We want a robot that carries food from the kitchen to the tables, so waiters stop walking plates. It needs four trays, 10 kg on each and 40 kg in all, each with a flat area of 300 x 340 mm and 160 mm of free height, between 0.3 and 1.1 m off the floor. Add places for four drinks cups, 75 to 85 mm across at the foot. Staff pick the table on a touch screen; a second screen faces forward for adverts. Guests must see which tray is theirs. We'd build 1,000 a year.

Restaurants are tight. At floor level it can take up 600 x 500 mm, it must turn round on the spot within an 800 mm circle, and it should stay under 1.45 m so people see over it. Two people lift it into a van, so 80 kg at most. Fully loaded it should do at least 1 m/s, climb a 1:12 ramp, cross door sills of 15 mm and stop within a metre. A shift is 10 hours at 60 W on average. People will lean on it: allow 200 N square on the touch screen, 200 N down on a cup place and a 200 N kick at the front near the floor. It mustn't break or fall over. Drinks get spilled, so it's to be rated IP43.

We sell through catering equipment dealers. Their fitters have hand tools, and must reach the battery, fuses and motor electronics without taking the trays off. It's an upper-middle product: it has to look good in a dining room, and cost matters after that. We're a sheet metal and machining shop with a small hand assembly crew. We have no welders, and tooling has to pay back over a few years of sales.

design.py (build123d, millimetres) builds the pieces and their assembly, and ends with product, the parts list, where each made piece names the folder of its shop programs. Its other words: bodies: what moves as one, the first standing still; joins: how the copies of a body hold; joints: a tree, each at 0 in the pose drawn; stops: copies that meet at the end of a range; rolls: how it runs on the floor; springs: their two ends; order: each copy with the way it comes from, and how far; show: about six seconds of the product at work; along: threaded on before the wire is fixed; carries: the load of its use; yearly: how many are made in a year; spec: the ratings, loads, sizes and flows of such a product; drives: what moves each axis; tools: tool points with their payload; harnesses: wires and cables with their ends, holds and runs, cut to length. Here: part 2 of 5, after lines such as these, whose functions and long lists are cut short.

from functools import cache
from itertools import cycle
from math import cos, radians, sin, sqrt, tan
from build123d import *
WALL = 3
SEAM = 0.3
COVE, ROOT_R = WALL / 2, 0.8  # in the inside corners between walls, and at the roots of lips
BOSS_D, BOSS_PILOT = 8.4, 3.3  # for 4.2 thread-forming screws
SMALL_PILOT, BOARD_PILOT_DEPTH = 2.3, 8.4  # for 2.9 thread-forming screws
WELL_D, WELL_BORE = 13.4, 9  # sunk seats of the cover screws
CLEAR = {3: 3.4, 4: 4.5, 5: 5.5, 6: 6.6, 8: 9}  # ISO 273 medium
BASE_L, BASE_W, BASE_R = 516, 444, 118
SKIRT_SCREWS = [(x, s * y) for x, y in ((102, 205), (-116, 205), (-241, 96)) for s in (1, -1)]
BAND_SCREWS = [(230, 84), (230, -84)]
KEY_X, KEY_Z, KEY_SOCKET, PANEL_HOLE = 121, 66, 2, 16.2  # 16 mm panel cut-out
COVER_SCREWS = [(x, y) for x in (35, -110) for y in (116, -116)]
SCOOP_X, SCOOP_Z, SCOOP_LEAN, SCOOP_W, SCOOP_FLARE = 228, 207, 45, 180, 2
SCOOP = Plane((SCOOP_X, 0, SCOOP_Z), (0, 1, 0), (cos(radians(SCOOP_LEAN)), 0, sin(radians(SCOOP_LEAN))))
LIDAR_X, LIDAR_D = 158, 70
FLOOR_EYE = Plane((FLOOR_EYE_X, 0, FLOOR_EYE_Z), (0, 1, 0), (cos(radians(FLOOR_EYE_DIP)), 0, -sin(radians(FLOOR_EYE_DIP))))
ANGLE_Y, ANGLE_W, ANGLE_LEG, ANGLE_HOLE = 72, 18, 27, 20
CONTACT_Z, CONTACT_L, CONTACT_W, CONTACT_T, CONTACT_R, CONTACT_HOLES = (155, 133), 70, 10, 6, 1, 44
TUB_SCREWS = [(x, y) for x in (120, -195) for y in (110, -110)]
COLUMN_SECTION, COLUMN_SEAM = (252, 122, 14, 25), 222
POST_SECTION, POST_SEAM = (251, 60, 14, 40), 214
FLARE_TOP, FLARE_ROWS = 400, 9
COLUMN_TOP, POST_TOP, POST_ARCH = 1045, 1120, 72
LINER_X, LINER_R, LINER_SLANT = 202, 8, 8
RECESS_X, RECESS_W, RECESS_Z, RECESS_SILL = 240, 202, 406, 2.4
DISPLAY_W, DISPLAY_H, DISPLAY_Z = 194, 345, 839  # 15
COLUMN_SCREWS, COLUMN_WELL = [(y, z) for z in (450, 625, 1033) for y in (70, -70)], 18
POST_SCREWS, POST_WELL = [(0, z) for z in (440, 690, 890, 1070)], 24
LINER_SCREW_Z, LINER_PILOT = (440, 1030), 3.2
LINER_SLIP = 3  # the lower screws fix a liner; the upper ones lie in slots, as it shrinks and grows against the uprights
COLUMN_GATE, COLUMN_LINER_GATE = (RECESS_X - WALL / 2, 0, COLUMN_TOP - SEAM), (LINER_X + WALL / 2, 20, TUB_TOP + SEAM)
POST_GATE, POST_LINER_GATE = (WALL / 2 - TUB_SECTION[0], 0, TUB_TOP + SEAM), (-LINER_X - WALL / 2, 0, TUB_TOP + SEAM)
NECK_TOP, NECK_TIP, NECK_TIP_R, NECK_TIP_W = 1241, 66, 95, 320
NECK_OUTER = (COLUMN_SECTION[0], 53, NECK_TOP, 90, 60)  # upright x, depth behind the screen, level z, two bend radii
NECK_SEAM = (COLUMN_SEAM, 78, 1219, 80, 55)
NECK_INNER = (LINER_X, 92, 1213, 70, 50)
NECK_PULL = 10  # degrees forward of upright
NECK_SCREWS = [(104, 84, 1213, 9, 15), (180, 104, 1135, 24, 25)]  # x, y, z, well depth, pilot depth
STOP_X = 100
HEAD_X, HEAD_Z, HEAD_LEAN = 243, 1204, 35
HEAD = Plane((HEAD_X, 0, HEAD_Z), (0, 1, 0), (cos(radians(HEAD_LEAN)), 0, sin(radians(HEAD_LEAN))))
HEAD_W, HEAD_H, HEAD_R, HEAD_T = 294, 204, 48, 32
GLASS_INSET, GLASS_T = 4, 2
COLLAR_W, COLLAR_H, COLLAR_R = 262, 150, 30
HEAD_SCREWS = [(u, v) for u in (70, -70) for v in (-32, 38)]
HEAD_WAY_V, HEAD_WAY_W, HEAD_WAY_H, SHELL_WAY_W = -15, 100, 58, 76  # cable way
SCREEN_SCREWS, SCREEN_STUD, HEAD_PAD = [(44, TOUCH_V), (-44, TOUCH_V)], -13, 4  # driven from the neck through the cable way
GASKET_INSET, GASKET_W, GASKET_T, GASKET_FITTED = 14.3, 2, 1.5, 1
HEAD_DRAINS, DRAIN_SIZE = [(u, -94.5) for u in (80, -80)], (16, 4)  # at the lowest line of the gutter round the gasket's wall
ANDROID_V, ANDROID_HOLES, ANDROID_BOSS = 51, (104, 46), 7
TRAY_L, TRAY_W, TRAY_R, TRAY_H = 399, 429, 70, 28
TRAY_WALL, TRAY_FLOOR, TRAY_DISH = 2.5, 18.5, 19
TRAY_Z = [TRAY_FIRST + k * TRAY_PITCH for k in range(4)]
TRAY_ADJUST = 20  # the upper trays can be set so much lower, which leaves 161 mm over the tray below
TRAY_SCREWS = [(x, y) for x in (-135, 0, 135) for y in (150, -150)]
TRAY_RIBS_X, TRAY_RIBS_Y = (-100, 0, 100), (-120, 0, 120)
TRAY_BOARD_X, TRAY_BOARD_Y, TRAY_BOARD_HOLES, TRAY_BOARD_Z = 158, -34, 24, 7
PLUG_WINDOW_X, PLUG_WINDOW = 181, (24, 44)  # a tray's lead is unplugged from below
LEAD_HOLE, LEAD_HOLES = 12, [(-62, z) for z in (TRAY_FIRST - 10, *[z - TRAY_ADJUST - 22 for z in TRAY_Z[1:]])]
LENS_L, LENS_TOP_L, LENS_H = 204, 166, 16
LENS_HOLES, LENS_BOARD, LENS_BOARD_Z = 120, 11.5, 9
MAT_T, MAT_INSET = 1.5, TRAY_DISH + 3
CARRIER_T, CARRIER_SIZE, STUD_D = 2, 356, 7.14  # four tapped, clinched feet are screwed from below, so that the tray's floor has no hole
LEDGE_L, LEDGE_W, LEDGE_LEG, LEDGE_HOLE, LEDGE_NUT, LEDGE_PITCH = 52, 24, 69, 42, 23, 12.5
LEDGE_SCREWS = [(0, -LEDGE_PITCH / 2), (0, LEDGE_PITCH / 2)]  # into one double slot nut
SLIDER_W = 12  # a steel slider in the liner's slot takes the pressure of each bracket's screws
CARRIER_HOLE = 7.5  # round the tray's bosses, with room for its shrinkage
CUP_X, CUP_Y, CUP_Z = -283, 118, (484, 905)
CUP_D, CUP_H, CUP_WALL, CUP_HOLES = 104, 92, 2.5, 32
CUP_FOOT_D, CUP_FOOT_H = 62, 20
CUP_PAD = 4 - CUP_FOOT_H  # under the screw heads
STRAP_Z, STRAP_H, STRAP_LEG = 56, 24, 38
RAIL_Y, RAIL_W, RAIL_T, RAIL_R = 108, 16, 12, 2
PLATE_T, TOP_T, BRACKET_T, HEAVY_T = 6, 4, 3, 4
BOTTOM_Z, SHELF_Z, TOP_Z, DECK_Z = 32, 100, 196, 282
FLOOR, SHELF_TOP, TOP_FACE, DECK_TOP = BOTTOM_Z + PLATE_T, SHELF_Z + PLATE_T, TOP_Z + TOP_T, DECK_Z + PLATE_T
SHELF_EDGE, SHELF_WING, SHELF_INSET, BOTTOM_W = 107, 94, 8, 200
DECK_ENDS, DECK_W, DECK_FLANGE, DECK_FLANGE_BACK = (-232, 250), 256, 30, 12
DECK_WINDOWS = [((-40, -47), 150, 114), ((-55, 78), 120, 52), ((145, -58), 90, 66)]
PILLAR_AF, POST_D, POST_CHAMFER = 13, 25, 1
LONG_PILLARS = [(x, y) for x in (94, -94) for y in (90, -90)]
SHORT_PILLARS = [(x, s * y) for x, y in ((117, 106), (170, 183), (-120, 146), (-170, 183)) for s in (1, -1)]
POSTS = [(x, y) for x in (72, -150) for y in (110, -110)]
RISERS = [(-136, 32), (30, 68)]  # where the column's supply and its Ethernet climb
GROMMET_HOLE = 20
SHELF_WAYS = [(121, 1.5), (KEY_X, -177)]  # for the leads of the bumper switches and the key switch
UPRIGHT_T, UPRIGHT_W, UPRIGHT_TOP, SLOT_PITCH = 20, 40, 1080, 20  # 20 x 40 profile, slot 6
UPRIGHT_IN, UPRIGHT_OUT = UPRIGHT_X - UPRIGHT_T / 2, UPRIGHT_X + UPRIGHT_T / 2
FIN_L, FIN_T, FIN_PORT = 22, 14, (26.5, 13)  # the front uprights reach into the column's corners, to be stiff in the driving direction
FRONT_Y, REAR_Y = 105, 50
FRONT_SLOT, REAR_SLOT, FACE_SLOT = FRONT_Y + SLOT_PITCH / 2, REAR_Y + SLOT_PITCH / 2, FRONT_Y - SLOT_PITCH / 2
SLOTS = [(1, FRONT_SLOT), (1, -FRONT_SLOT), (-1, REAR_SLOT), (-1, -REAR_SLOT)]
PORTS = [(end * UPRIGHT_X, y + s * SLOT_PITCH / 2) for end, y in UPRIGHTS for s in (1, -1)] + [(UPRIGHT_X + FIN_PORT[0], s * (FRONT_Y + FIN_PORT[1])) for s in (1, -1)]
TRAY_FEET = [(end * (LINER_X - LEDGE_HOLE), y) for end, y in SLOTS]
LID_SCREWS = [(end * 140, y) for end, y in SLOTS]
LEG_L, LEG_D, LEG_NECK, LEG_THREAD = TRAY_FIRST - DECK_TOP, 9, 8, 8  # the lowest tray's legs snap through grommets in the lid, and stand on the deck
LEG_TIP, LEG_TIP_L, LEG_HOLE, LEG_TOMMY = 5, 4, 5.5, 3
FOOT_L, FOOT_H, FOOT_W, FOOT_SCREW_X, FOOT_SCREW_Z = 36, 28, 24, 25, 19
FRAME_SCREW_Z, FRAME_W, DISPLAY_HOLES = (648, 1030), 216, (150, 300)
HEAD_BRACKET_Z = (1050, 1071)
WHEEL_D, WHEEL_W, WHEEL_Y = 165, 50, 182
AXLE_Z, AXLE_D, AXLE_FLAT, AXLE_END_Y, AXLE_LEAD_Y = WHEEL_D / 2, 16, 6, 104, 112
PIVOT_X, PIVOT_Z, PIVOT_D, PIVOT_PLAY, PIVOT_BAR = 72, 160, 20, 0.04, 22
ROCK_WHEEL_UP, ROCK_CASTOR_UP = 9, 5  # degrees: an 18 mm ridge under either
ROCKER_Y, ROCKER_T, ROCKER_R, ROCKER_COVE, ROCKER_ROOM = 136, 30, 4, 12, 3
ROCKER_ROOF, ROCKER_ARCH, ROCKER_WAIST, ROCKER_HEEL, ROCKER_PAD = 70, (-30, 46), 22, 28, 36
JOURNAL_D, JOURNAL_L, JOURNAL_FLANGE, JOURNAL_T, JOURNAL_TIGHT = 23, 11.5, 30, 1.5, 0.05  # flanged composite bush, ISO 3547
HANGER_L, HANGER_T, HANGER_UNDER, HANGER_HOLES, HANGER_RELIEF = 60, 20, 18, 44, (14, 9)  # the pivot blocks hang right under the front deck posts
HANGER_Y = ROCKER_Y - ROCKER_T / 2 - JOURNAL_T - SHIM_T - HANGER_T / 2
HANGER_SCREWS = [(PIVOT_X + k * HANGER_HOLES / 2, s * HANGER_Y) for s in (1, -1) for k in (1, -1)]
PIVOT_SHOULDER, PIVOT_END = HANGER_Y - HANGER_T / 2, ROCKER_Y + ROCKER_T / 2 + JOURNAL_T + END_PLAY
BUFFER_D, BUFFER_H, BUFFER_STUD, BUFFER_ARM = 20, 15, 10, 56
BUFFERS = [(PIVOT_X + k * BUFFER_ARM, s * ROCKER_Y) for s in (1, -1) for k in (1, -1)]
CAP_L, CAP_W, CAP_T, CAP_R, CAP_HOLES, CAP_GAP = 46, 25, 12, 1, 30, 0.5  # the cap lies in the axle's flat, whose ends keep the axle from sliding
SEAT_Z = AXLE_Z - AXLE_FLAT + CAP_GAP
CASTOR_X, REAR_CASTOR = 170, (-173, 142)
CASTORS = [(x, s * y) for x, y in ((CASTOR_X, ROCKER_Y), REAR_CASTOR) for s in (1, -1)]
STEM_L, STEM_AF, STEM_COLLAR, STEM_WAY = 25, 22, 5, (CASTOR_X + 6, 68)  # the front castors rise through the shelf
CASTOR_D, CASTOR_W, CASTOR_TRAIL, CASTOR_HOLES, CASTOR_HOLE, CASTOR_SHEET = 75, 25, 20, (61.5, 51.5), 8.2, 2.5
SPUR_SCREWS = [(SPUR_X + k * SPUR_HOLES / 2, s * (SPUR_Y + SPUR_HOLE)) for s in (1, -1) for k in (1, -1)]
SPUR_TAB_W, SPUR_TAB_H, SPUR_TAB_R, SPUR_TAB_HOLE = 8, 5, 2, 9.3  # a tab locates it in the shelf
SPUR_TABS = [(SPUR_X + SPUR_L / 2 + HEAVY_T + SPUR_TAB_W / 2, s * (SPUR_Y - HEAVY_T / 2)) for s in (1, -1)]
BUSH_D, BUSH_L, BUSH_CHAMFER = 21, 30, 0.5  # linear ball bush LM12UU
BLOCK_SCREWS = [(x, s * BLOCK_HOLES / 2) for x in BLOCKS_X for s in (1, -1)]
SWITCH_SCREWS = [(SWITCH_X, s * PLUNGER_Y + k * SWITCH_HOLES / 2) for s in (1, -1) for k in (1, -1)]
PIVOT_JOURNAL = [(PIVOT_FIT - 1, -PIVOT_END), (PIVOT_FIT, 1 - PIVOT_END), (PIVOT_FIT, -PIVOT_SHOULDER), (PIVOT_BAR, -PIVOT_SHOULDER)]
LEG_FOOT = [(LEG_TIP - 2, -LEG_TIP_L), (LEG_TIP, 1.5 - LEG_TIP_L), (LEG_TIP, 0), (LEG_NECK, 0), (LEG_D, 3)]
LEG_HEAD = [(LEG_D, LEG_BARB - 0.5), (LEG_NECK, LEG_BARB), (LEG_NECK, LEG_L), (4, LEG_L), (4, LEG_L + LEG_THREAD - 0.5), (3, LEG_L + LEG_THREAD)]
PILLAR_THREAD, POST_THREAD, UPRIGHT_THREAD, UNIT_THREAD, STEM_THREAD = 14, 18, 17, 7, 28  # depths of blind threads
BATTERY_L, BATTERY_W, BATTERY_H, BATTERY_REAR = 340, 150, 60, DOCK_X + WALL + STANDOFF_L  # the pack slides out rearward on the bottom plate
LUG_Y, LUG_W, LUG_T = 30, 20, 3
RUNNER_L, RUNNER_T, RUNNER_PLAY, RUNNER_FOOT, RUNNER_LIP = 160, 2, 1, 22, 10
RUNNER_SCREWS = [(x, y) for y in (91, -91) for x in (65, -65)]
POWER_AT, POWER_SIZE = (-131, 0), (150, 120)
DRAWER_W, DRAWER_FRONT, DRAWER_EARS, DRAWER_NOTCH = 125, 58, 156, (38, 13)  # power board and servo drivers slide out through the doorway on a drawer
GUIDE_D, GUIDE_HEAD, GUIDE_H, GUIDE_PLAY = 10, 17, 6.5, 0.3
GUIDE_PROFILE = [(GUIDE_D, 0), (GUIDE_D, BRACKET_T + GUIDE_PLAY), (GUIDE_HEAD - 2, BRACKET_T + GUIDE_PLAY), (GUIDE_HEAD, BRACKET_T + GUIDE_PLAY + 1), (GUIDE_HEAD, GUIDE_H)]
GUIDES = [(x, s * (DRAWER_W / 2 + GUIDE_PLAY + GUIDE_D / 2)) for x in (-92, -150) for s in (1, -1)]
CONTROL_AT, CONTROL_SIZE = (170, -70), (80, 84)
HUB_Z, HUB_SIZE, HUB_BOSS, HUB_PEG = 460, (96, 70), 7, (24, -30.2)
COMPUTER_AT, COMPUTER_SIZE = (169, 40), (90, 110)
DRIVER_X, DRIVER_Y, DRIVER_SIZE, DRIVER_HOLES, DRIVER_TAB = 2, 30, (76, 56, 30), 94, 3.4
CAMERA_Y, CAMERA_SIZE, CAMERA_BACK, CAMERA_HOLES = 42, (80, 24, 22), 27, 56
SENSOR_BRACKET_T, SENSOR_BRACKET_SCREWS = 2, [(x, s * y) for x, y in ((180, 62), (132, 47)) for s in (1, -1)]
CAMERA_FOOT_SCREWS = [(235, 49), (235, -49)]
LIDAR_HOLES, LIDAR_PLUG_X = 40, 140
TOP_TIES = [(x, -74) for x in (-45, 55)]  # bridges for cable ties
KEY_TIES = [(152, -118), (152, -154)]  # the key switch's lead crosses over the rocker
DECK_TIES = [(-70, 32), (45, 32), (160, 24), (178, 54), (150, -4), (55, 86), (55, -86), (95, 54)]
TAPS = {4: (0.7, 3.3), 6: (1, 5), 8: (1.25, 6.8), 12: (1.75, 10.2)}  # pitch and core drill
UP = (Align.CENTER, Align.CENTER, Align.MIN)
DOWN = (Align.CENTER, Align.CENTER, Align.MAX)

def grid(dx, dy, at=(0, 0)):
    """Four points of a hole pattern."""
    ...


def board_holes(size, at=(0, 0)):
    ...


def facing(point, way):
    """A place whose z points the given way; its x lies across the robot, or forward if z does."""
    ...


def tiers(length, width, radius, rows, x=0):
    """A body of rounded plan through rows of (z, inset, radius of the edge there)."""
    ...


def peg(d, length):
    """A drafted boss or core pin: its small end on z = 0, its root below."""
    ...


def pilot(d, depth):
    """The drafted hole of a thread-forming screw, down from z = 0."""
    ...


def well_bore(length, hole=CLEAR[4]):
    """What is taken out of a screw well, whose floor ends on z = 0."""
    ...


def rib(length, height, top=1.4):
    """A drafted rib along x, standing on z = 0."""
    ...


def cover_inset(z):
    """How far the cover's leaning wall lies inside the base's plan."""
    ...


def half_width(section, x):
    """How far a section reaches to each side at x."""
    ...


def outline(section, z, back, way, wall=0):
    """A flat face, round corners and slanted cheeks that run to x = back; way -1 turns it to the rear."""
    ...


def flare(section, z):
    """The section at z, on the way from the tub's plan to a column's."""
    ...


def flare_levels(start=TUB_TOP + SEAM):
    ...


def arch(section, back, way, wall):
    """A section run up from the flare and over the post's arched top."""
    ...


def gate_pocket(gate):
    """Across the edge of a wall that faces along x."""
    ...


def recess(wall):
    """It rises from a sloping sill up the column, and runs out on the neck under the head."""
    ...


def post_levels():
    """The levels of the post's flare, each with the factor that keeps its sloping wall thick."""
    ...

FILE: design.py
def liner_section(section, seam, wall=WALL):
    """The black liner that closes the mouth of a white section."""
    face, cy, r, slant = section
    mouth = half_width((face - wall, cy, r - wall, slant), seam)
    return -LINER_X, mouth - half_width((-LINER_X, 0, LINER_R, LINER_SLANT), -seam), LINER_R, LINER_SLANT


@cache
def column_liner_body(wall=0):
    back = -COLUMN_SEAM - 2
    with BuildPart() as body:
        loft([outline(liner_section(flare(COLUMN_SECTION, z), COLUMN_SEAM), z, back, -1, wall) for z in flare_levels()])
        extrude(outline(liner_section(COLUMN_SECTION, COLUMN_SEAM), FLARE_TOP, back, -1, wall), amount=COLUMN_TOP - SEAM - FLARE_TOP, dir=(0, 0, 1))
    return body.part


def liner_holes(upright_y, slot_y):
    """The liner's own screws, and the slots in which the tray brackets are set; the brackets cover them."""
    with BuildSketch() as holes:
        for s in (1, -1):
            with Locations((s * upright_y, LINER_SCREW_Z[0])):
                Circle(CLEAR[4] / 2)
            with Locations((s * upright_y, LINER_SCREW_Z[1])):
                SlotCenterToCenter(LINER_SLIP, CLEAR[4], rotation=90)
            with Locations([(s * slot_y, z - LEDGE_NUT - TRAY_ADJUST / 2) for z in TRAY_Z[1:]]):
                SlotCenterToCenter(TRAY_ADJUST + LEDGE_PITCH, SLIDER_W + 0.4, rotation=90)
    return holes.sketch


def make_column_liner():
    with BuildPart() as liner:
        add(column_liner_body())
        split(bisect_by=Plane.YZ.offset(COLUMN_SEAM - SEAM), keep=Keep.BOTTOM)
        add(column_liner_body(WALL), mode=Mode.SUBTRACT)
        add(gate_pocket(COLUMN_LINER_GATE), mode=Mode.SUBTRACT)
        with Locations([facing((LINER_X + COLUMN_WELL, y, z), (1, 0, 0)) for y, z in COLUMN_SCREWS]):
            add(peg(WELL_D, COLUMN_WELL - 1))
            add(well_bore(COLUMN_WELL), mode=Mode.SUBTRACT)
        with Locations([facing((UPRIGHT_IN + HUB_BOSS, y, z), (1, 0, 0)) for y, z in board_holes(HUB_SIZE, (0, HUB_Z))]):
            add(peg(6, HUB_BOSS + 1))
            Cylinder(SMALL_PILOT / 2, BOARD_PILOT_DEPTH, align=DOWN, mode=Mode.SUBTRACT)
        with BuildSketch(Plane.YZ.offset(LINER_X)):
            add(liner_holes(FRONT_Y, FRONT_SLOT))
            add(holes((LEAD_HOLE, LEAD_HOLES)))
        extrude(amount=WALL, mode=Mode.SUBTRACT)
    return liner.part


@cache
def post_liner_body(wall=0):
    back = -POST_SEAM - 2
    with BuildPart() as body:
        loft([outline(liner_section(flare(POST_SECTION, z), POST_SEAM, WALL * more), z, back, 1, wall) for z, more in post_levels()])
        add(arch(liner_section(POST_SECTION, POST_SEAM), back, 1, wall))
    return body.part


def make_post_liner():
    with BuildPart() as liner:
        add(post_liner_body())
        split(bisect_by=Plane.YZ.offset(SEAM - POST_SEAM))
        add(post_liner_body(WALL), mode=Mode.SUBTRACT)
        add(gate_pocket(POST_LINER_GATE), mode=Mode.SUBTRACT)
        with Locations([facing((-LINER_X - POST_WELL, y, z), (-1, 0, 0)) for y, z in POST_SCREWS]):
            add(peg(WELL_D, POST_WELL - 1))
            add(well_bore(POST_WELL), mode=Mode.SUBTRACT)
        with BuildSketch(Plane.YZ.offset(-LINER_X)):
            add(liner_holes(REAR_Y, REAR_SLOT))
        extrude(amount=-WALL, mode=Mode.SUBTRACT)
    return liner.part


def neck_line(x, depth, top, low_r, high_r, start=COLUMN_TOP, end=NECK_TIP - 20):
    """From the side: up the column, back behind the screen, and over to level."""
    lean = radians(HEAD_LEAN)
    reach = HEAD_X * cos(lean) + HEAD_Z * sin(lean) - depth
    with BuildLine(Plane.XZ) as line:
        FilletPolyline((x, start), (x, (reach - x * cos(lean)) / sin(lean)), ((reach - top * sin(lean)) / cos(lean), top), (end, top), radius=(low_r, high_r))
    return line.wire()


def under_neck(gap=0):
    """All on the liner's side of the neck's seam."""
    x, depth, top, low_r, high_r = NECK_SEAM
    with BuildLine() as rim:
        add(neck_line(x - gap, depth + gap, top - gap, low_r, high_r, 900, -100))
        Polyline((-100, 0, top - gap), (-100, 0, 900), (x - gap, 0, 900))
    with BuildPart() as under:
        extrude(Face(rim.wire()), amount=400, both=True)
    return under.part


def neck_tip(*rows):
    """The round end of the neck in plan; insets count from its outline at the seam."""
    return tiers(600, NECK_TIP_W, NECK_TIP_R, rows, NECK_TIP + 300)


@cache
def neck_body(wall=0):
    lean, seam_z = tan(radians(15)), NECK_SEAM[2]
    with BuildPart() as body:
        sweep(outline(COLUMN_SECTION, COLUMN_TOP, COLUMN_SEAM - 6, 1, wall), neck_line(*NECK_OUTER))
        add(neck_tip((1000, wall + (1000 - seam_z) * lean, 0), (NECK_TOP + 0.5 - wall, wall + (NECK_TOP - wall - seam_z) * lean, 12 - wall)), mode=Mode.INTERSECT)
        add(recess(wall), mode=Mode.SUBTRACT)
        if wall == WALL:
            fillet(body.edges(Select.NEW).filter_by(lambda edge: edge.center().X > RECESS_X and edge.center().Z > COLUMN_TOP + WALL), COVE)
    return body.part


@cache
def neck_liner_body(wall=0):
    with BuildPart() as body:
        sweep(outline(liner_section(COLUMN_SECTION, COLUMN_SEAM), COLUMN_TOP, -COLUMN_SEAM - 6, -1, wall), neck_line(*NECK_INNER))
        add(neck_tip((1000, wall + 9, 0), (1260, wall, 0)), mode=Mode.INTERSECT)
    return body.part


def neck_pull():
    return sin(radians(NECK_PULL)), 0, cos(radians(NECK_PULL))


def neck_screws():
    """Where each well of the liner meets its boss in the shell, and the depth of the pilot hole."""
    return [(facing((x, s * y, z), neck_pull()) * Pos(0, 0, well), depth) for x, y, z, well, depth in NECK_SCREWS for s in (1, -1)]


def make_neck_shell():
    with BuildPart() as bosses:
        with Locations([place * Rot(180, 0, 0) for place, _ in neck_screws()]):
            add(peg(BOSS_D, 40))
        add(neck_body(WALL / 3), mode=Mode.INTERSECT)
    with BuildPart() as shell:
        add(neck_body())
        add(under_neck(), mode=Mode.SUBTRACT)
        add(neck_body(WALL), mode=Mode.SUBTRACT)
        add(bosses.part)
        for place, depth in neck_screws():
            with Locations(place * Rot(180, 0, 0)):
                add(pilot(BOSS_PILOT, depth), mode=Mode.SUBTRACT)
        with BuildSketch(HEAD.offset(-NECK_OUTER[1] - WALL / 2)):  # under the head
            with Locations((0, HEAD_WAY_V)):
                RectangleRounded(HEAD_WAY_W, HEAD_WAY_H + 4, 10)
            with Locations(HEAD_SCREWS):
                SlotOverall(9, 5.5, rotation=90)
        extrude(amount=5, dir=neck_pull(), both=True, mode=Mode.SUBTRACT)
        with Locations(facing((STOP_X, 0, NECK_TOP - WALL / 2), neck_pull())):
            Cylinder(PANEL_HOLE / 2 + 0.1, 4 * WALL, mode=Mode.SUBTRACT)
    return shell.part


def make_neck_liner():
    with BuildPart() as wells:
        with Locations([place for place, _ in neck_screws()]):
            add(peg(WELL_D, 40))
        add(neck_liner_body(WALL / 3), mode=Mode.INTERSECT)
    with BuildPart() as liner:
        add(neck_liner_body())
        add(under_neck(SEAM), mode=Mode.INTERSECT)
        add(neck_liner_body(WALL), mode=Mode.SUBTRACT)
        add(wells.part)
        with Locations([place for place, _ in neck_screws()]):
            add(well_bore(32), mode=Mode.SUBTRACT)
    return liner.part


# ---------------------------------------------------------------- head, with the screen's face on z = 0


@cache
def head_body(wall=0):
    return tiers(HEAD_W, HEAD_H, HEAD_R, [(wall - HEAD_T, 2 + wall, 13 - wall), (0, wall, 0)])


def head_bosses():
    """The top of each boss that a screw passes through, and its height over the shell's back"""
    return [(Pos(u, v, top), top + HEAD_T) for points, top in ((HEAD_SCREWS, WALL + HEAD_PAD - HEAD_T), (SCREEN_SCREWS, SCREEN_STUD)) for u, v in points]


def make_head_shell():
    floor, seat = WALL - HEAD_T, -GLASS_T - GASKET_FITTED
    with BuildPart() as shell:
        add(head_body())
        add(head_body(WALL), mode=Mode.SUBTRACT)
        add(tiers(HEAD_W, HEAD_H, HEAD_R, [(floor - 1, GASKET_INSET - 0.3, 0), (seat, GASKET_INSET, 0)]))  # the wall under the gasket
        fillet(shell.edges(Select.NEW), ROOT_R)
        add(tiers(HEAD_W, HEAD_H, HEAD_R, [(floor, GASKET_INSET + GASKET_W + 0.3, ROOT_R), (seat, GASKET_INSET + GASKET_W, 0)]), mode=Mode.SUBTRACT)
        for place, height in head_bosses():
            with Locations(place):
                add(peg(9.5, height - 2))
                add(peg(CLEAR[4], height), mode=Mode.SUBTRACT)
        with Locations([(u, v, floor + ANDROID_BOSS) for u, v in grid(*ANDROID_HOLES, (0, ANDROID_V))]):
            add(peg(6, ANDROID_BOSS + 1))
            Cylinder(SMALL_PILOT / 2, BOARD_PILOT_DEPTH, align=DOWN, mode=Mode.SUBTRACT)
        with BuildSketch(Plane.XY.offset(floor)):
            with Locations((0, HEAD_WAY_V)):
                RectangleRounded(SHELL_WAY_W, HEAD_WAY_H, 10)
        extrude(amount=-WALL, mode=Mode.SUBTRACT)
        with BuildSketch():
            with Locations(HEAD_DRAINS):
                SlotOverall(*DRAIN_SIZE)
        extrude(amount=-HEAD_T, mode=Mode.SUBTRACT)
    return shell.part


@cache
def collar_body(wall=0):
    return tiers(COLLAR_W, COLLAR_H, COLLAR_R, [(wall - NECK_OUTER[1], 6 + 0.75 * wall, 4.5 - wall), (-HEAD_T - 2, 0.02 + wall, 0), (-HEAD_T, wall, 0)])


def make_head_collar():
    height = NECK_OUTER[1] - HEAD_T
    with BuildPart() as collar:
        add(collar_body())
        add(collar_body(WALL), mode=Mode.SUBTRACT)
        with Locations([(u, v, -HEAD_T) for u, v in HEAD_SCREWS]):
            add(peg(9.5, height - 1))
            add(peg(CLEAR[4], height), mode=Mode.SUBTRACT)
        with BuildSketch(Plane.XY.offset(-NECK_OUTER[1])):
            with Locations((0, HEAD_WAY_V)):
                RectangleRounded(HEAD_WAY_W, HEAD_WAY_H, 10)
        extrude(amount=WALL, mode=Mode.SUBTRACT)
    return collar.part


# ---------------------------------------------------------------- trays, with the underside on z = 0


@cache
def tray_body(wall=0):
    with BuildPart() as body:
        add(tiers(TRAY_L, TRAY_W, TRAY_R, [(0, wall, 0), (LENS_H + 4, 0.4 + wall, 0), (TRAY_H - wall, 3 + 0.7 * wall, 0)]))
        add(tiers(TRAY_L, TRAY_W, TRAY_R, [(TRAY_FLOOR - wall, TRAY_DISH - 0.45 * wall, 6 + wall), (TRAY_H + 1 - wall, 9 - 0.45 * wall, 0)]), mode=Mode.SUBTRACT)
        fillet(body.edges().group_by(Axis.Z)[-1], 3.5 - wall)
    return body.part


def lens_outline(grow=0):
    with BuildSketch() as lens:
        a, b = LENS_L / 2 + 1.6 * grow, LENS_TOP_L / 2 + 0.3 * grow
        Polygon((-a, 0), (a, 0), (a - 0.2, 4), (b, LENS_H + grow), (-b, LENS_H + grow), (0.2 - a, 4), align=None)
    return lens.sketch


def tray_notches():
    """Open downward in the tray's skirt, for the two lenses."""
    with BuildPart() as notches:
        for side in (1, -1):
            with BuildSketch(Plane.XZ.offset(side * (TRAY_W / 2 - 5))):
                add(lens_outline())
            extrude(amount=side * 100)
    return notches.part


def make_tray_top():
    under = TRAY_FLOOR - TRAY_WALL
    with BuildPart() as tray:
        add(tray_body())
        add(tray_body(TRAY_WALL), mode=Mode.SUBTRACT)
        add(tray_notches(), mode=Mode.SUBTRACT)
        with Locations([facing((x, y, TRAY_BOARD_Z), (0, 0, -1)) for x, y in TRAY_SCREWS]):
            add(peg(6, under - TRAY_BOARD_Z + 1))
            Cylinder(SMALL_PILOT / 2, under - TRAY_BOARD_Z, align=DOWN, mode=Mode.SUBTRACT)
    return tray.part


def make_tray_pan():
    """The ribbed underside"""
    height = TRAY_FLOOR - 2 * TRAY_WALL - CARRIER_T
    with BuildPart() as pan:
        add(tiers(TRAY_L, TRAY_W, TRAY_R, [(0, WALL + 0.15, 0), (TRAY_WALL, WALL + 0.05, 0)]))
        with Locations([(0, y, TRAY_WALL) for y in TRAY_RIBS_Y]):
            add(rib(290, height))
        with Locations([Location((x, 0, TRAY_WALL), (0, 0, 90)) for x in TRAY_RIBS_X]):
            add(rib(270, height))
        with Locations([(x, y, TRAY_BOARD_Z) for x, y in TRAY_SCREWS]):
            add(peg(11, TRAY_BOARD_Z - 1))
            Cylinder(1.6, 2 * TRAY_BOARD_Z, mode=Mode.SUBTRACT)
            with Locations((0, 0, -TRAY_WALL)):
                add(peg(6.6, TRAY_BOARD_Z), mode=Mode.SUBTRACT)
        with Locations([(TRAY_BOARD_X, TRAY_BOARD_Y + s * TRAY_BOARD_HOLES / 2, TRAY_BOARD_Z) for s in (1, -1)]):
            add(peg(4.8, TRAY_BOARD_Z - 1))
            Cylinder(0.85, 5.5, align=DOWN, mode=Mode.SUBTRACT)
        with BuildSketch():
            add(holes((STUD_D + 0.5, TRAY_FEET)))
            with Locations((PLUG_WINDOW_X, TRAY_BOARD_Y)):
                RectangleRounded(*PLUG_WINDOW, 3)
        extrude(amount=TRAY_WALL, mode=Mode.SUBTRACT)
    return pan.part


def make_tray_lens():
    """Its face is y = 0, the lamp board lies toward +y."""
    with BuildPart() as lens:
        with BuildSketch(Plane.XZ):
            add(lens_outline(-0.2))
        extrude(amount=-WALL)
        with Locations((0, WALL, TRAY_WALL)):  # the flange behind the tray's skirt
            Box(LENS_L + 4, 1.2, LENS_H + 2 - TRAY_WALL, align=(Align.CENTER, Align.MIN, Align.MIN))
        with Locations([facing((s * LENS_HOLES / 2, LENS_BOARD, LENS_BOARD_Z), (0, 1, 0)) for s in (1, -1)]):
            add(peg(4.6, LENS_BOARD - WALL))
            Cylinder(0.85, 7, align=DOWN, mode=Mode.SUBTRACT)
    return lens.part


def make_tray_mat():
    with BuildPart() as mat:
        with BuildSketch():
            RectangleRounded(TRAY_L - 2 * MAT_INSET, TRAY_W - 2 * MAT_INSET, TRAY_R - MAT_INSET)
        extrude(amount=MAT_T)
    return mat.part


def cup_body(wall=0):
    """The cup stands on the step over a narrower foot."""
    with BuildPart() as body:
        with Locations((0, 0, wall)):
            Cone(CUP_D / 2 - 1.6 - wall, CUP_D / 2 - wall, CUP_H - wall, align=UP)
        fillet(body.edges().sort_by(Axis.Z)[0], 6 - wall)
        with Locations((0, 0, wall)):
            Cone(CUP_FOOT_D / 2 - 2 - wall, CUP_FOOT_D / 2 - wall, CUP_FOOT_H, align=DOWN)
        fillet(body.edges().filter_by(GeomType.CIRCLE).sort_by_distance((0, 0, wall))[0], COVE + wall)
        fillet(body.edges().sort_by(Axis.Z)[0], 5 - wall)
    return body.part


def make_cup_holder():
    with BuildPart() as holder:
        add(cup_body())
        add(cup_body(CUP_WALL), mode=Mode.SUBTRACT)
        with Locations([(s * CUP_HOLES / 2, 0, CUP_PAD) for s in (1, -1)]):
            add(peg(10, CUP_FOOT_H + CUP_PAD - 1))
            Hole(CLEAR[4] / 2)
        with GridLocations(0, CUP_HOLES, 1, 2):  # drains
            Hole(4)
    return holder.part


def make_cup_bracket():
    """A strap across the post with a leg bent under each holder; z = 0 is the holders' step."""
    x, z = -UPRIGHT_OUT - HEAVY_T / 2, -CUP_FOOT_H - HEAVY_T / 2
    with BuildPart() as bracket:
        with BuildSketch(Plane.XZ):
            add(bent([(x, STRAP_Z + STRAP_H), (x, z), (CUP_X - 28, z)], HEAVY_T))
        extrude(amount=CUP_Y + STRAP_LEG / 2, both=True)
        with BuildSketch(Plane.YZ):
            RectangleRounded(2 * CUP_Y - STRAP_LEG, 2 * STRAP_Z, 4)
        extrude(amount=-400, mode=Mode.SUBTRACT)
        for y, screw in ((REAR_SLOT, 5), (RAIL_Y, 4)):
            with Locations([facing((x, s * y, STRAP_Z + STRAP_H / 2), (1, 0, 0)) for s in (1, -1)]):
                Hole(CLEAR[screw] / 2)
        with Locations(grid(CUP_HOLES, 2 * CUP_Y, (CUP_X, 0))):
            Hole(4 / 2)
        fillet(bracket.edges().filter_by(Axis.Z).group_by(Axis.X)[0], 10)
        fillet(bracket.edges().filter_by(Axis.X).group_by(Axis.Z)[-1], 6)
    return bracket.part


def make_cup_rail():
    span = CUP_Z[1] - CUP_Z[0]
    with BuildPart() as rail:
        with BuildSketch(Plane.XY.offset(-STRAP_Z)):
            RectangleRounded(RAIL_T, RAIL_W, RAIL_R)
        extrude(amount=STRAP_Z + span + STRAP_H / 2)
        with Locations([facing((0, 0, z), (1, 0, 0)) for z in (0, span)]):
            Hole(4 / 2)
    return rail.part


# ---------------------------------------------------------------- frame


def bent(points, t):
    """The section of a bent sheet from the corners of its middle line; the inner radius is one thickness."""
    spots = [Vector(p) for p in points]
    ways = [(b - a).normalized() for a, b in zip(spots, spots[1:])]
    lefts = [Vector(-w.Y, w.X) for w in ways]
    mitres = [lefts[0], *((a + b) / (1 + a.dot(b)) for a, b in zip(lefts, lefts[1:])), lefts[-1]]
    with BuildSketch() as section:
        with BuildLine():
            sides = []
            for side in (1, -1):
                radii = [t if side * a.cross(b).Z > 0 else 2 * t for a, b in zip(ways, ways[1:])]
                sides.append([p + m * (side * t / 2) for p, m in zip(spots, mitres)])
                FilletPolyline(*sides[-1], radius=radii)
            Line(sides[0][0], sides[1][0])
            Line(sides[0][-1], sides[1][-1])
        make_face()
    return section.sketch


def holes(*patterns):
    """Round holes from (diameter, points); a whole diameter up to 6 is a tapped hole."""
    with BuildSketch() as cut:
        for d, points in patterns:
            with Locations(points):
                Circle(d / 2)
    return cut.sketch


def tie_slots(points, angle=0):
    """A bridge between two slots, for a tie round a cable that runs at this angle to x."""
    with BuildSketch() as cut:
        with Locations([Location(point, angle) for point in points]):
            with GridLocations(0, 12, 1, 2):
                RectangleRounded(10, 6, 2)
    return cut.sketch


def pair(x, y):
    return [(x, y), (x, -y)]

def make_bottom_plate():
    with BuildPart() as plate:
        with BuildSketch() as flat:
            RectangleRounded(2 * SHELF_EDGE, BOTTOM_W, 12)  # the motors come out downward beside it
            RectangleRounded(4 - BATTERY_REAR, BATTERY_W + 6, 8, align=(Align.MAX, Align.CENTER))
            fillet(flat.vertices().filter_by(lambda v: abs(v.X) < SHELF_EDGE + 1 and abs(v.Y) < BATTERY_W / 2 + 4), 8)
            add(holes((CLEAR[6], LONG_PILLARS), (4, RUNNER_SCREWS)), mode=Mode.SUBTRACT)
            with Locations((BATTERY_REAR + BATTERY_L / 2, 0)):  # the pack covers these
                with GridLocations(150, 0, 2, 1):
                    RectangleRounded(120, 100, 15, mode=Mode.SUBTRACT)
        extrude(amount=PLATE_T)
    return plate.part


def shelf_outline(edge):
    with BuildSketch() as flat:
        RectangleRounded(BASE_L - 2 * SHELF_INSET, BASE_W - 2 * SHELF_INSET, BASE_R - SHELF_INSET)
        with Locations((edge, 0)):
            Rectangle(BASE_L, BASE_W, align=(Align.MAX, Align.CENTER), mode=Mode.SUBTRACT)
        fillet(flat.vertices().group_by(Axis.X)[0], 5)
    return flat.sketch


def angle_places():
    """Two angles each for the drawer and the front cover."""
    front = BASE_L / 2 - cover_inset(SHELF_TOP + ANGLE_LEG - 3) - WALL
    return [Location((x, s * ANGLE_Y, SHELF_TOP), turn) for x, turn in ((BATTERY_REAR + BRACKET_T, 0), (front, 180)) for s in (1, -1)]


def angle_screws():
    return [tuple((place * Pos(ANGLE_HOLE, 0)).position)[:2] for place in angle_places()]


def make_front_shelf():
    boards = board_holes(CONTROL_SIZE, CONTROL_AT) + board_holes(COMPUTER_SIZE, COMPUTER_AT)
    with BuildPart() as shelf:
        with BuildSketch() as flat:
            add(shelf_outline(SHELF_WING))
            Rectangle(2 * SHELF_EDGE, 2 * ROCKER_Y, mode=Mode.SUBTRACT)
            with Locations(pair(STEM_WAY[0], ROCKER_Y)):  # for the rockers and their castors
                Rectangle(BASE_L, ROCKER_T + 2 * ROCKER_ROOM, align=(Align.MAX, Align.CENTER), mode=Mode.SUBTRACT)
                Circle(STEM_WAY[1] / 2, mode=Mode.SUBTRACT)
            fillet(flat.vertices().filter_by(lambda v: v.X < CASTOR_X and abs(v.Y) < WHEEL_Y), 4)
            add(holes((3, boards + SWITCH_SCREWS), (4, SKIRT_SCREWS[:2] + BAND_SCREWS + CAMERA_FOOT_SCREWS + angle_screws()[2:]), (6, BLOCK_SCREWS)), mode=Mode.SUBTRACT)
            add(holes((CLEAR[6], SHORT_PILLARS[:4]), (16, SHELF_WAYS)), mode=Mode.SUBTRACT)
        extrude(amount=PLATE_T)
    return shelf.part


def make_rear_shelf():
    castor_screws = [p for at in CASTORS[2:] for p in grid(*CASTOR_HOLES, at)]
    with BuildPart() as shelf:
        with BuildSketch():
            add(shelf_outline(SHELF_EDGE), rotation=180)
            with Locations((GUIDES[0][0] + GUIDE_D, 0)):
                RectangleRounded(POWER_SIZE[0], 2 * (GUIDES[0][1] + GUIDE_D), 8, align=(Align.MAX, Align.CENTER))
            with Locations((BATTERY_REAR, 0)):  # for the pack's lugs and leads
                RectangleRounded(40, 2 * LUG_Y + LUG_W + 6, 2, align=(Align.MAX, Align.CENTER), mode=Mode.SUBTRACT)
            add(holes((4, GUIDES + angle_screws()[:2] + SKIRT_SCREWS[2:]), (6, castor_screws), (CLEAR[6], SHORT_PILLARS[4:]), (36, CASTORS[2:])), mode=Mode.SUBTRACT)
            add(holes((5, SPUR_SCREWS), (SPUR_TAB_HOLE, SPUR_TABS)), mode=Mode.SUBTRACT)
            add(air_slots(), mode=Mode.SUBTRACT)
        extrude(amount=PLATE_T)
    return shelf.part


def air_slots():
    """Under the power board."""
    with BuildSketch() as slots:
        with Locations((GUIDES[2][0], 0)):
            with GridLocations(0, 24, 1, 4):
                SlotOverall(100, 14)
    return slots.sketch


def driver_screws():
    return grid(DRIVER_HOLES, 2 * DRIVER_Y, (DRIVER_X, 0))


def make_drawer():
    """It lies on the rear shelf, at z = 0. Its flange takes the battery's lugs, and is fixed to two angles by its ears."""
    notch, sill = DRAWER_NOTCH
    with BuildPart() as drawer:
        with BuildSketch(Plane.XZ) as section:
            inner = BATTERY_REAR + BRACKET_T
            Polygon((BATTERY_REAR, 0), (DRAWER_FRONT, 0), (DRAWER_FRONT, BRACKET_T), (inner, BRACKET_T), (inner, sill), (BATTERY_REAR, sill), align=None)
            fillet(section.vertices().sort_by_distance((inner, BRACKET_T))[0], BRACKET_T)
            fillet(section.vertices().sort_by_distance((BATTERY_REAR, 0))[0], 2 * BRACKET_T)
        extrude(amount=DRAWER_W / 2, both=True)
        fillet(drawer.edges().filter_by(Axis.Z).group_by(Axis.X)[-1], 15)
        with BuildSketch(Plane.YZ.offset(BATTERY_REAR)) as flange:
            with Locations((0, sill)):
                RectangleRounded(DRAWER_EARS, ANGLE_LEG - sill, 3, align=(Align.CENTER, Align.MIN))
                Rectangle(notch, ANGLE_LEG, align=(Align.CENTER, Align.MIN), mode=Mode.SUBTRACT)  # for the pack's leads
            fillet(flange.vertices().group_by(Axis.Y)[-1].filter_by(lambda v: abs(v.X) < LUG_Y), 3)
            add(holes((4, [(s * LUG_Y, ANGLE_HOLE) for s in (1, -1)]), (CLEAR[4], [(s * ANGLE_Y, ANGLE_HOLE) for s in (1, -1)])), mode=Mode.SUBTRACT)
        extrude(amount=BRACKET_T)
        with BuildSketch():
            add([holes((3, board_holes(POWER_SIZE, POWER_AT)), (4, driver_screws())), air_slots()])
        extrude(amount=BRACKET_T, mode=Mode.SUBTRACT)
    return drawer.part


def make_drawer_guide():
    """The drawer's edge runs under its head."""
    with BuildPart() as guide:
        add(turned(GUIDE_PROFILE))
        Hole(CLEAR[4] / 2)
    return guide.part


def make_top_plate():
    with BuildPart() as plate:
        with BuildSketch() as flat:
            with Locations((6, 0)):
                RectangleRounded(380, 386, 16)
            with Locations((LIDAR_X + LIDAR_D / 2, 0)):
                SlotCenterToCenter(LIDAR_D, LIDAR_D + 3, mode=Mode.SUBTRACT)
            fillet(flat.vertices().group_by(Axis.X)[-1].filter_by(lambda v: abs(v.Y) < LIDAR_D), 4)
            add(holes((CLEAR[6], LONG_PILLARS + SHORT_PILLARS + HANGER_SCREWS), (CLEAR[8], POSTS), (4, COVER_SCREWS + SENSOR_BRACKET_SCREWS)), mode=Mode.SUBTRACT)
            add(holes((GROMMET_HOLE, RISERS), (6, BUFFERS)), mode=Mode.SUBTRACT)
            add([tie_slots(TOP_TIES), tie_slots(KEY_TIES, 90)], mode=Mode.SUBTRACT)
            RectangleRounded(150, 100, 10, mode=Mode.SUBTRACT)
        extrude(amount=TOP_T)
    return plate.part


def make_upper_deck():
    """A channel: its flanges carry the uprights' moments to the posts."""
    feet = [(end * (UPRIGHT_IN - FOOT_SCREW_X), y) for end, y in SLOTS]
    (rear, front), reach, mid = DECK_ENDS, DECK_W / 2 + 1.5 * PLATE_T, PLATE_T / 2
    with BuildPart() as deck:
        with BuildSketch():
            with Locations(((rear + front) / 2, 0)):
                RectangleRounded(front - rear, DECK_W, 4)
            add(holes((CLEAR[8], POSTS), (CLEAR[6], PORTS), (5, feet), (CLEAR[4], TUB_SCREWS), (4, LID_SCREWS), (LEG_HOLE, TRAY_FEET), (GROMMET_HOLE, RISERS)), mode=Mode.SUBTRACT)
            add(tie_slots(DECK_TIES), mode=Mode.SUBTRACT)
            for at, length, width in DECK_WINDOWS:
                with Locations(at):
                    RectangleRounded(length, width, 15, mode=Mode.SUBTRACT)
        extrude(amount=PLATE_T)
        for side in (1, -1):
            with BuildSketch(Plane.YZ.offset(rear + DECK_FLANGE_BACK)):
                add(bent([(side * (DECK_W / 2 - 2), mid), (side * reach, mid), (side * reach, DECK_FLANGE)], PLATE_T))
            extrude(amount=front - rear - 2 * DECK_FLANGE_BACK)
    return deck.part


def tapped_hole(d, thread):
    """A blind hole down from z = 0: the thread, the drilled run-out and the drill's point."""
    pitch, drill = TAPS[d]
    core, depth = drill / 2, thread + 3 * pitch
    with BuildPart() as hole:
        with BuildSketch(Plane.XZ):
            Polygon((0, 0), (0, -depth - 0.6 * core), (core, -depth), (core, -thread), (d / 2, -thread), (d / 2, 0), align=None)
        revolve(axis=Axis.Z)
    return hole.part


def pillar(length):
    with BuildPart() as bar:
        with BuildSketch():
            RegularPolygon(PILLAR_AF / 2, 6, major_radius=False)
        extrude(amount=length)
        with Locations(Pos(0, 0, length), Rot(180, 0, 0)):
            add(tapped_hole(6, PILLAR_THREAD), mode=Mode.SUBTRACT)
    return bar.part


def make_long_pillar():
    return pillar(TOP_Z - FLOOR)


def make_short_pillar():
    return pillar(TOP_Z - SHELF_TOP)


def make_deck_post():
    length = DECK_Z - TOP_FACE
    with BuildPart() as post:
        Cylinder(POST_D / 2, length, align=UP)
        chamfer(post.edges().filter_by(GeomType.CIRCLE), POST_CHAMFER)
        with Locations(Pos(0, 0, length), Rot(180, 0, 0)):
            add(tapped_hole(8, POST_THREAD), mode=Mode.SUBTRACT)
    return post.part


def upright_section():
    """20 x 40 with six slots of size 6 and two ports for M6."""
    slot = [(3.1, 1), (-3.1, 1), (-3.1, -1.8), (-5.5, -1.8), (-5.5, -3.3), (-3, -5.8), (3, -5.8), (5.5, -3.3), (5.5, -1.8), (3.1, -1.8)]
    void = [(8.2, 2.7), (6.3, 2.7), (3.2, 5.8), (-3.2, 5.8), (-6.3, 2.7), (-8.2, 2.7)]
    mouths = [Location((s * UPRIGHT_T / 2, y), -90 * s) for s in (1, -1) for y in (SLOT_PITCH / 2, -SLOT_PITCH / 2)]
    with BuildSketch() as section:
        RectangleRounded(UPRIGHT_T, UPRIGHT_W, 1.5)
        with Locations(mouths + [Location((0, UPRIGHT_W / 2), 0), Location((0, -UPRIGHT_W / 2), 180)]):
            Polygon(*slot, align=None, mode=Mode.SUBTRACT)
        Polygon(*void, *[(-x, -y) for x, y in void], align=None, mode=Mode.SUBTRACT)
        with GridLocations(0, SLOT_PITCH, 1, 2):
            Circle(5 / 2, mode=Mode.SUBTRACT)
    return section.sketch


def front_upright_section():
    """The same with a hollow fin in place of one slot, and a third port in its tip."""
    with BuildSketch() as section:
        add(upright_section())
        with Locations((UPRIGHT_T / 2 + FIN_L, FIN_PORT[1])):
            RectangleRounded(FIN_L + 4, FIN_T, 1.5, align=(Align.MAX, Align.CENTER))
        with Locations((UPRIGHT_T / 2, SLOT_PITCH / 2)):
            Rectangle(6.5, 7, align=(Align.MAX, Align.CENTER))
            Rectangle(4, 11, align=(Align.MAX, Align.CENTER))
            Polygon((-5.8, -3), (-3.3, -5.5), (-3.3, 5.5), (-5.8, 3), align=None)
        with Locations((FIN_PORT[0] - 5.5, FIN_PORT[1])):
            RectangleRounded(13, FIN_T - 4, 1.5, align=(Align.MAX, Align.CENTER), mode=Mode.SUBTRACT)
        with Locations(FIN_PORT):
            Circle(5 / 2, mode=Mode.SUBTRACT)
    return section.sketch


def upright_ports(front):
    return pair(0, SLOT_PITCH / 2) + [FIN_PORT] * front


def liner_pilots(front):
    """The right front upright is the left one on its head, so it is drilled alike from both ends."""
    return [z - DECK_TOP for z in LINER_SCREW_Z] + [UPRIGHT_TOP - z for z in LINER_SCREW_Z] * front


def cut_upright(section, front):
    length = UPRIGHT_TOP - DECK_TOP
    with BuildPart() as upright:
        extrude(section, amount=length)
        with Locations([(x, y, z) for x, y in upright_ports(front) for z in [0] + [length] * front]):
            Cylinder(6 / 2, 2 * UPRIGHT_THREAD, mode=Mode.SUBTRACT)
        with Locations([facing((-UPRIGHT_T / 2, 0, z), (1, 0, 0)) for z in liner_pilots(front)]):
            Cylinder(LINER_PILOT / 2, 2 * WALL, mode=Mode.SUBTRACT)
    return upright.part


def make_upright():
    return cut_upright(upright_section(), False)


def make_front_upright():
    return cut_upright(front_upright_section(), True)


def make_upright_foot():
    mid = BRACKET_T / 2
    with BuildPart() as foot:
        with BuildSketch(Plane.XZ):
            add(bent([(-FOOT_L, mid), (-mid, mid), (-mid, FOOT_H)], BRACKET_T))
        extrude(amount=FOOT_W / 2, both=True)
        fillet(foot.edges().filter_by(Axis.Z).group_by(Axis.X)[0] + foot.edges().filter_by(Axis.X).group_by(Axis.Z)[-1], 4)
        with Locations(Pos(-FOOT_SCREW_X, 0, 0), facing((0, 0, FOOT_SCREW_Z), (1, 0, 0))):
            Hole(CLEAR[5] / 2)
    return foot.part


def make_display_frame():
    with BuildPart() as frame:
        with BuildSketch():
            Rectangle(FRAME_W, 336)
            with GridLocations(2 * FACE_SLOT, 0, 2, 1):  # ears above and below the display
                RectangleRounded(FRAME_W - 2 * FACE_SLOT, FRAME_SCREW_Z[1] - FRAME_SCREW_Z[0] + 16, 6)
            RectangleRounded(170, 264, 15, mode=Mode.SUBTRACT)
            add(holes((CLEAR[5], [(s * FACE_SLOT, z - DISPLAY_Z) for z in FRAME_SCREW_Z for s in (1, -1)]), (CLEAR[3], grid(*DISPLAY_HOLES))), mode=Mode.SUBTRACT)
        extrude(amount=BRACKET_T)
    return frame.part


def make_head_bracket():
    x, slope = UPRIGHT_OUT + HEAVY_T / 2, HEAD.offset(-NECK_OUTER[1] - WALL - HEAVY_T / 2)
    end = slope.from_local_coords((0, 48))
    knee = end.Z - (x - end.X) / tan(radians(HEAD_LEAN))
    with BuildPart() as bracket:
        with BuildSketch(Plane.XZ):
            add(bent([(x, HEAD_BRACKET_Z[0] - 10), (x, knee), (end.X, end.Z)], HEAVY_T))
        extrude(amount=FRAME_W / 2, both=True)
        with BuildSketch(Plane.YZ):  # narrower above the uprights
            with Locations((144, UPRIGHT_TOP + 2), (-144, UPRIGHT_TOP + 2)):
                RectangleRounded(100, 300, 10, align=(Align.CENTER, Align.MIN))
        extrude(amount=BASE_L, mode=Mode.SUBTRACT)
        with BuildSketch(Plane.YZ.offset(x)):  # the cable way runs through the bend
            with Locations((0, knee)):
                RectangleRounded(HEAD_WAY_W, 50, 10)
        extrude(amount=HEAVY_T, both=True, mode=Mode.SUBTRACT)
        with BuildSketch(slope):
            with Locations((0, HEAD_WAY_V + HEAD_WAY_H / 2)):
                RectangleRounded(HEAD_WAY_W, 90, 10, align=(Align.CENTER, Align.MAX))
            add(holes((4, HEAD_SCREWS)))
        extrude(amount=HEAVY_T, both=True, mode=Mode.SUBTRACT)
        with Locations([facing((x, s * FACE_SLOT, z), (1, 0, 0)) for z in HEAD_BRACKET_Z for s in (1, -1)]):
            Hole(CLEAR[5] / 2)
    return bracket.part


def make_tray_carrier():
    """The steel inside a tray, with its side flanges down. z = 0 is its underside."""
    mid = CARRIER_T / 2
    with BuildPart() as carrier:
        with BuildSketch():
            RectangleRounded(CARRIER_SIZE, CARRIER_SIZE, 45)
            with GridLocations(100, 120, 2, 2):
                RectangleRounded(72, 92, 12, mode=Mode.SUBTRACT)
            with Locations((CARRIER_SIZE / 2, TRAY_BOARD_Y)):
                RectangleRounded(76, 60, 8, mode=Mode.SUBTRACT)
            add(holes((CARRIER_HOLE, TRAY_SCREWS), (STUD_D, TRAY_FEET)), mode=Mode.SUBTRACT)
        extrude(amount=CARRIER_T)
        for side in (1, -1):
            with BuildSketch(Plane.YZ):
                add(bent([(side * 170, mid), (side * 185, mid), (side * 185, -10)], CARRIER_T))
            extrude(amount=125, both=True)
    return carrier.part


def make_tray_bracket():
    """The tray stands on z = 0; the leg lies on the liner, at x = 0."""
    mid = BRACKET_T / 2
    with BuildPart() as bracket:
        with BuildSketch(Plane.XZ):
            add(bent([(-LEDGE_L, -mid), (-mid, -mid), (-mid, -LEDGE_LEG)], BRACKET_T))
        extrude(amount=LEDGE_W / 2, both=True)
        fillet(bracket.edges().filter_by(Axis.Z).group_by(Axis.X)[0] + bracket.edges().filter_by(Axis.X).group_by(Axis.Z)[0], 6)
        with Locations((-LEDGE_HOLE, 0)):
            Hole(CLEAR[4] / 2)
        with Locations(facing((0, 0, -LEDGE_NUT), (1, 0, 0))), Locations(LEDGE_SCREWS):
            Hole(CLEAR[5] / 2)
    return bracket.part


def make_tray_leg():
    """It stands on z = 0, and is tightened in the tray's foot with a pin."""
    with BuildPart() as leg:
        add(turned(LEG_FOOT + LEG_HEAD))
        with Locations(facing((0, 0, LEG_L / 2), (1, 0, 0))):
            Hole(LEG_TOMMY / 2)
    return leg.part


def make_bracket_slider():
    with BuildPart() as slider:
        with BuildSketch():
            SlotCenterToCenter(LEDGE_PITCH, SLIDER_W, rotation=90)
            add(holes((CLEAR[5], LEDGE_SCREWS)), mode=Mode.SUBTRACT)
        extrude(amount=WALL)
    return slider.part


def make_battery_guide():
    """A foot on the bottom plate, a wall beside the pack and a lip over it."""
    side, mid = BATTERY_W / 2 + RUNNER_PLAY, RUNNER_T / 2
    top = BATTERY_H + RUNNER_PLAY + mid
    with BuildPart() as guide:
        with BuildSketch(Plane.YZ):
            add(bent([(side + RUNNER_FOOT, mid), (side + mid, mid), (side + mid, top), (side - RUNNER_LIP, top)], RUNNER_T))
        extrude(amount=RUNNER_L / 2, both=True)
        ends = guide.edges().filter_by(Axis.Z).group_by(Axis.Y)
        fillet(ends[0] + ends[-1], 4)
        with Locations(RUNNER_SCREWS[:2]):
            Hole(CLEAR[4] / 2)
    return guide.part


def make_door_angle():
    mid = HEAVY_T / 2
    with BuildPart() as angle:
        with BuildSketch(Plane.XZ):
            add(bent([(ANGLE_LEG, mid), (mid, mid), (mid, ANGLE_LEG)], HEAVY_T))
        extrude(amount=ANGLE_W / 2, both=True)
        fillet(angle.edges().filter_by(Axis.Z).group_by(Axis.X)[-1] + angle.edges().filter_by(Axis.X).group_by(Axis.Z)[-1], 4)
        with Locations((ANGLE_HOLE, 0)):
            Hole(CLEAR[4] / 2)
        with Locations(facing((0, 0, ANGLE_HOLE), (1, 0, 0))):
            Hole(4 / 2)
    return angle.part


def camera_holes():
    """For a camera's plug and its two screws."""
    with BuildSketch() as cut:
        with Locations((0, -2)):
            RectangleRounded(18, 10, 2)
            with GridLocations(CAMERA_HOLES, 0, 2, 1):
                Circle(CLEAR[3] / 2)
    return cut.sketch


def make_sensor_bracket():
    """Lidar and cameras are aligned on it, and come out downward with it."""
    seat, z = SCOOP.offset(-CAMERA_BACK - SENSOR_BRACKET_T / 2), TOP_Z - SENSOR_BRACKET_T / 2
    end, back = seat.from_local_coords((0, -14)), LIDAR_X - LIDAR_D / 2 - 1
    knee = end.X - (z - end.Z) * tan(radians(SCOOP_LEAN))
    with BuildPart() as bracket:
        with BuildSketch(Plane.XZ):
            add(bent([(back, z), (knee, z), (end.X, end.Z)], SENSOR_BRACKET_T))
        extrude(amount=84, both=True)
        with BuildSketch(Plane.XY.offset(z)):
            with Locations(pair(back, 84)):  # clear of the cables
                RectangleRounded(88, 56, 10)
            add(holes((CLEAR[4], SENSOR_BRACKET_SCREWS), (CLEAR[3], grid(LIDAR_HOLES, LIDAR_HOLES, (LIDAR_X, 0))), (18, [(LIDAR_PLUG_X, 0)])))
        extrude(amount=SENSOR_BRACKET_T, both=True, mode=Mode.SUBTRACT)
        with BuildSketch(seat):
            with GridLocations(2 * CAMERA_Y, 0, 2, 1):
                add(camera_holes())
        extrude(amount=SENSOR_BRACKET_T, both=True, mode=Mode.SUBTRACT)
    return bracket.part


def make_camera_bracket():
    """It stands on the front shelf, at z = 0, and tilts the floor camera down."""
    mid, (foot_x, foot_y) = SENSOR_BRACKET_T / 2, CAMERA_FOOT_SCREWS[0]
    seat = Plane(Pos(0, 0, -SHELF_TOP) * FLOOR_EYE.location).offset(-CAMERA_SIZE[2] - mid)
    knee, end = seat.from_local_coords((0, -17)), seat.from_local_coords((0, 7))
    with BuildPart() as bracket:
        with BuildSketch(Plane.XZ):
            add(bent([(foot_x + 7, mid), (knee.X, mid), (knee.X, knee.Z), (end.X, end.Z)], SENSOR_BRACKET_T))
        extrude(amount=foot_y + 7, both=True)
        with BuildSketch(seat):
            add(camera_holes())
        with BuildSketch():
            add(holes((CLEAR[4], CAMERA_FOOT_SCREWS)))
        extrude(amount=SENSOR_BRACKET_T, both=True, mode=Mode.SUBTRACT)
    return bracket.part


def make_charge_contact():
    with BuildPart() as contact:
        with BuildSketch(Plane.YZ):
            RectangleRounded(CONTACT_W, CONTACT_T, CONTACT_R, align=(Align.CENTER, Align.MIN))
        extrude(amount=CONTACT_L / 2, both=True)
        with GridLocations(CONTACT_HOLES, 0, 2, 1):
            Hole(4 / 2)
    return contact.part


# ---------------------------------------------------------------- suspension, anti-tip rollers and bumper


def rocker_corners():
    """From the side, about the pivot. Each slope of its roof lies level when it meets its buffer."""
    crown, seat, pad, castor = TOP_Z - BUFFER_H - PIVOT_Z, SEAT_Z - PIVOT_Z, SHELF_Z - PIVOT_Z, CASTOR_X - PIVOT_X
    ridge = Vector(0, crown / cos(radians(ROCK_WHEEL_UP + ROCK_CASTOR_UP) / 2)).rotate(Axis.Z, (ROCK_WHEEL_UP - ROCK_CASTOR_UP) / 2)
    roof = [Vector(ROCKER_ROOF, crown).rotate(Axis.Z, -ROCK_CASTOR_UP), ridge, Vector(-ROCKER_ROOF, crown).rotate(Axis.Z, ROCK_WHEEL_UP)]
    heel = [(-PIVOT_X - CAP_L / 2, seat + ROCKER_HEEL), (-PIVOT_X - CAP_L / 2, seat), (CAP_L / 2 - PIVOT_X, seat)]
    nose = [(castor - ROCKER_PAD / 2, pad), (castor + ROCKER_PAD / 2, pad), (castor + ROCKER_PAD / 2, -ROCKER_WAIST)]
    return [*heel, *[(x, -ROCKER_WAIST) for x in ROCKER_ARCH], *nose, *roof]


def rocker_outline():
    with BuildSketch() as side:
        with BuildLine():
            FilletPolyline(*rocker_corners(), radius=[ROCKER_R] * 3 + [ROCKER_COVE] * 2 + [ROCKER_R] * 6, close=True)
        make_face()
        with Locations((-PIVOT_X, AXLE_Z - PIVOT_Z - AXLE_D / 2)):
            SlotCenterToCenter(AXLE_D, AXLE_D, rotation=90, mode=Mode.SUBTRACT)
    return side.sketch


def reamed_bore(d, length):
    """H7, with a lead-in at both ends; its middle is on z = 0."""
    mouth, end = d + 2 * BUSH_CHAMFER, length / 2
    return turned([(mouth, -end), (d, BUSH_CHAMFER - end), (d, end - BUSH_CHAMFER), (mouth, end)])


def make_rocker():
    with BuildPart() as rocker:
        extrude(rocker_outline(), amount=ROCKER_T / 2, both=True)
        add(reamed_bore(JOURNAL_D, ROCKER_T), mode=Mode.SUBTRACT)
        with Locations([facing((s * CAP_HOLES / 2 - PIVOT_X, SEAT_Z - PIVOT_Z, 0), (0, -1, 0)) for s in (1, -1)]):
            add(tapped_hole(6, UPRIGHT_THREAD), mode=Mode.SUBTRACT)
        with Locations(facing((CASTOR_X - PIVOT_X, SHELF_Z - PIVOT_Z, 0), (0, -1, 0))):
            add(tapped_hole(12, STEM_THREAD), mode=Mode.SUBTRACT)
    return rocker.part


def make_axle_cap():
    with BuildPart() as cap:
        with BuildSketch(Plane.YZ):
            RectangleRounded(CAP_W, CAP_T, CAP_R, align=(Align.CENTER, Align.MIN))
        extrude(amount=CAP_L / 2, both=True)
        with GridLocations(CAP_HOLES, 0, 2, 1):
            Hole(CLEAR[6] / 2)
    return cap.part


def make_pivot_shaft():
    """One shaft for both rockers sets the wheels in line."""
    with BuildPart() as shaft:
        add(turned(PIVOT_JOURNAL + [(d, -z) for d, z in PIVOT_JOURNAL[::-1]]))
        with Locations(Pos(0, 0, PIVOT_END), Location((0, 0, -PIVOT_END), (180, 0, 0))):
            add(tapped_hole(8, POST_THREAD), mode=Mode.SUBTRACT)
    return shaft.part


def make_pivot_block():
    """About the shaft; +y is outboard."""
    top, (relief, depth) = TOP_Z - PIVOT_Z, HANGER_RELIEF
    with BuildPart() as block:
        with Locations((0, 0, top)):
            Box(HANGER_L, HANGER_T, top + HANGER_UNDER, align=DOWN)
            with GridLocations(HANGER_HOLES, 0, 2, 1):
                add(tapped_hole(6, PILLAR_THREAD), mode=Mode.SUBTRACT)
            with Locations((0, POSTS[0][1] - HANGER_Y)):  # for the head of the deck post's screw
                Cylinder(relief / 2, depth, align=DOWN, mode=Mode.SUBTRACT)
        with Locations(Plane.XZ):
            add(reamed_bore(PIVOT_D, HANGER_T), mode=Mode.SUBTRACT)
        Cylinder(6 / 2, HANGER_UNDER, align=DOWN, mode=Mode.SUBTRACT)  # for the set screw
    return block.part
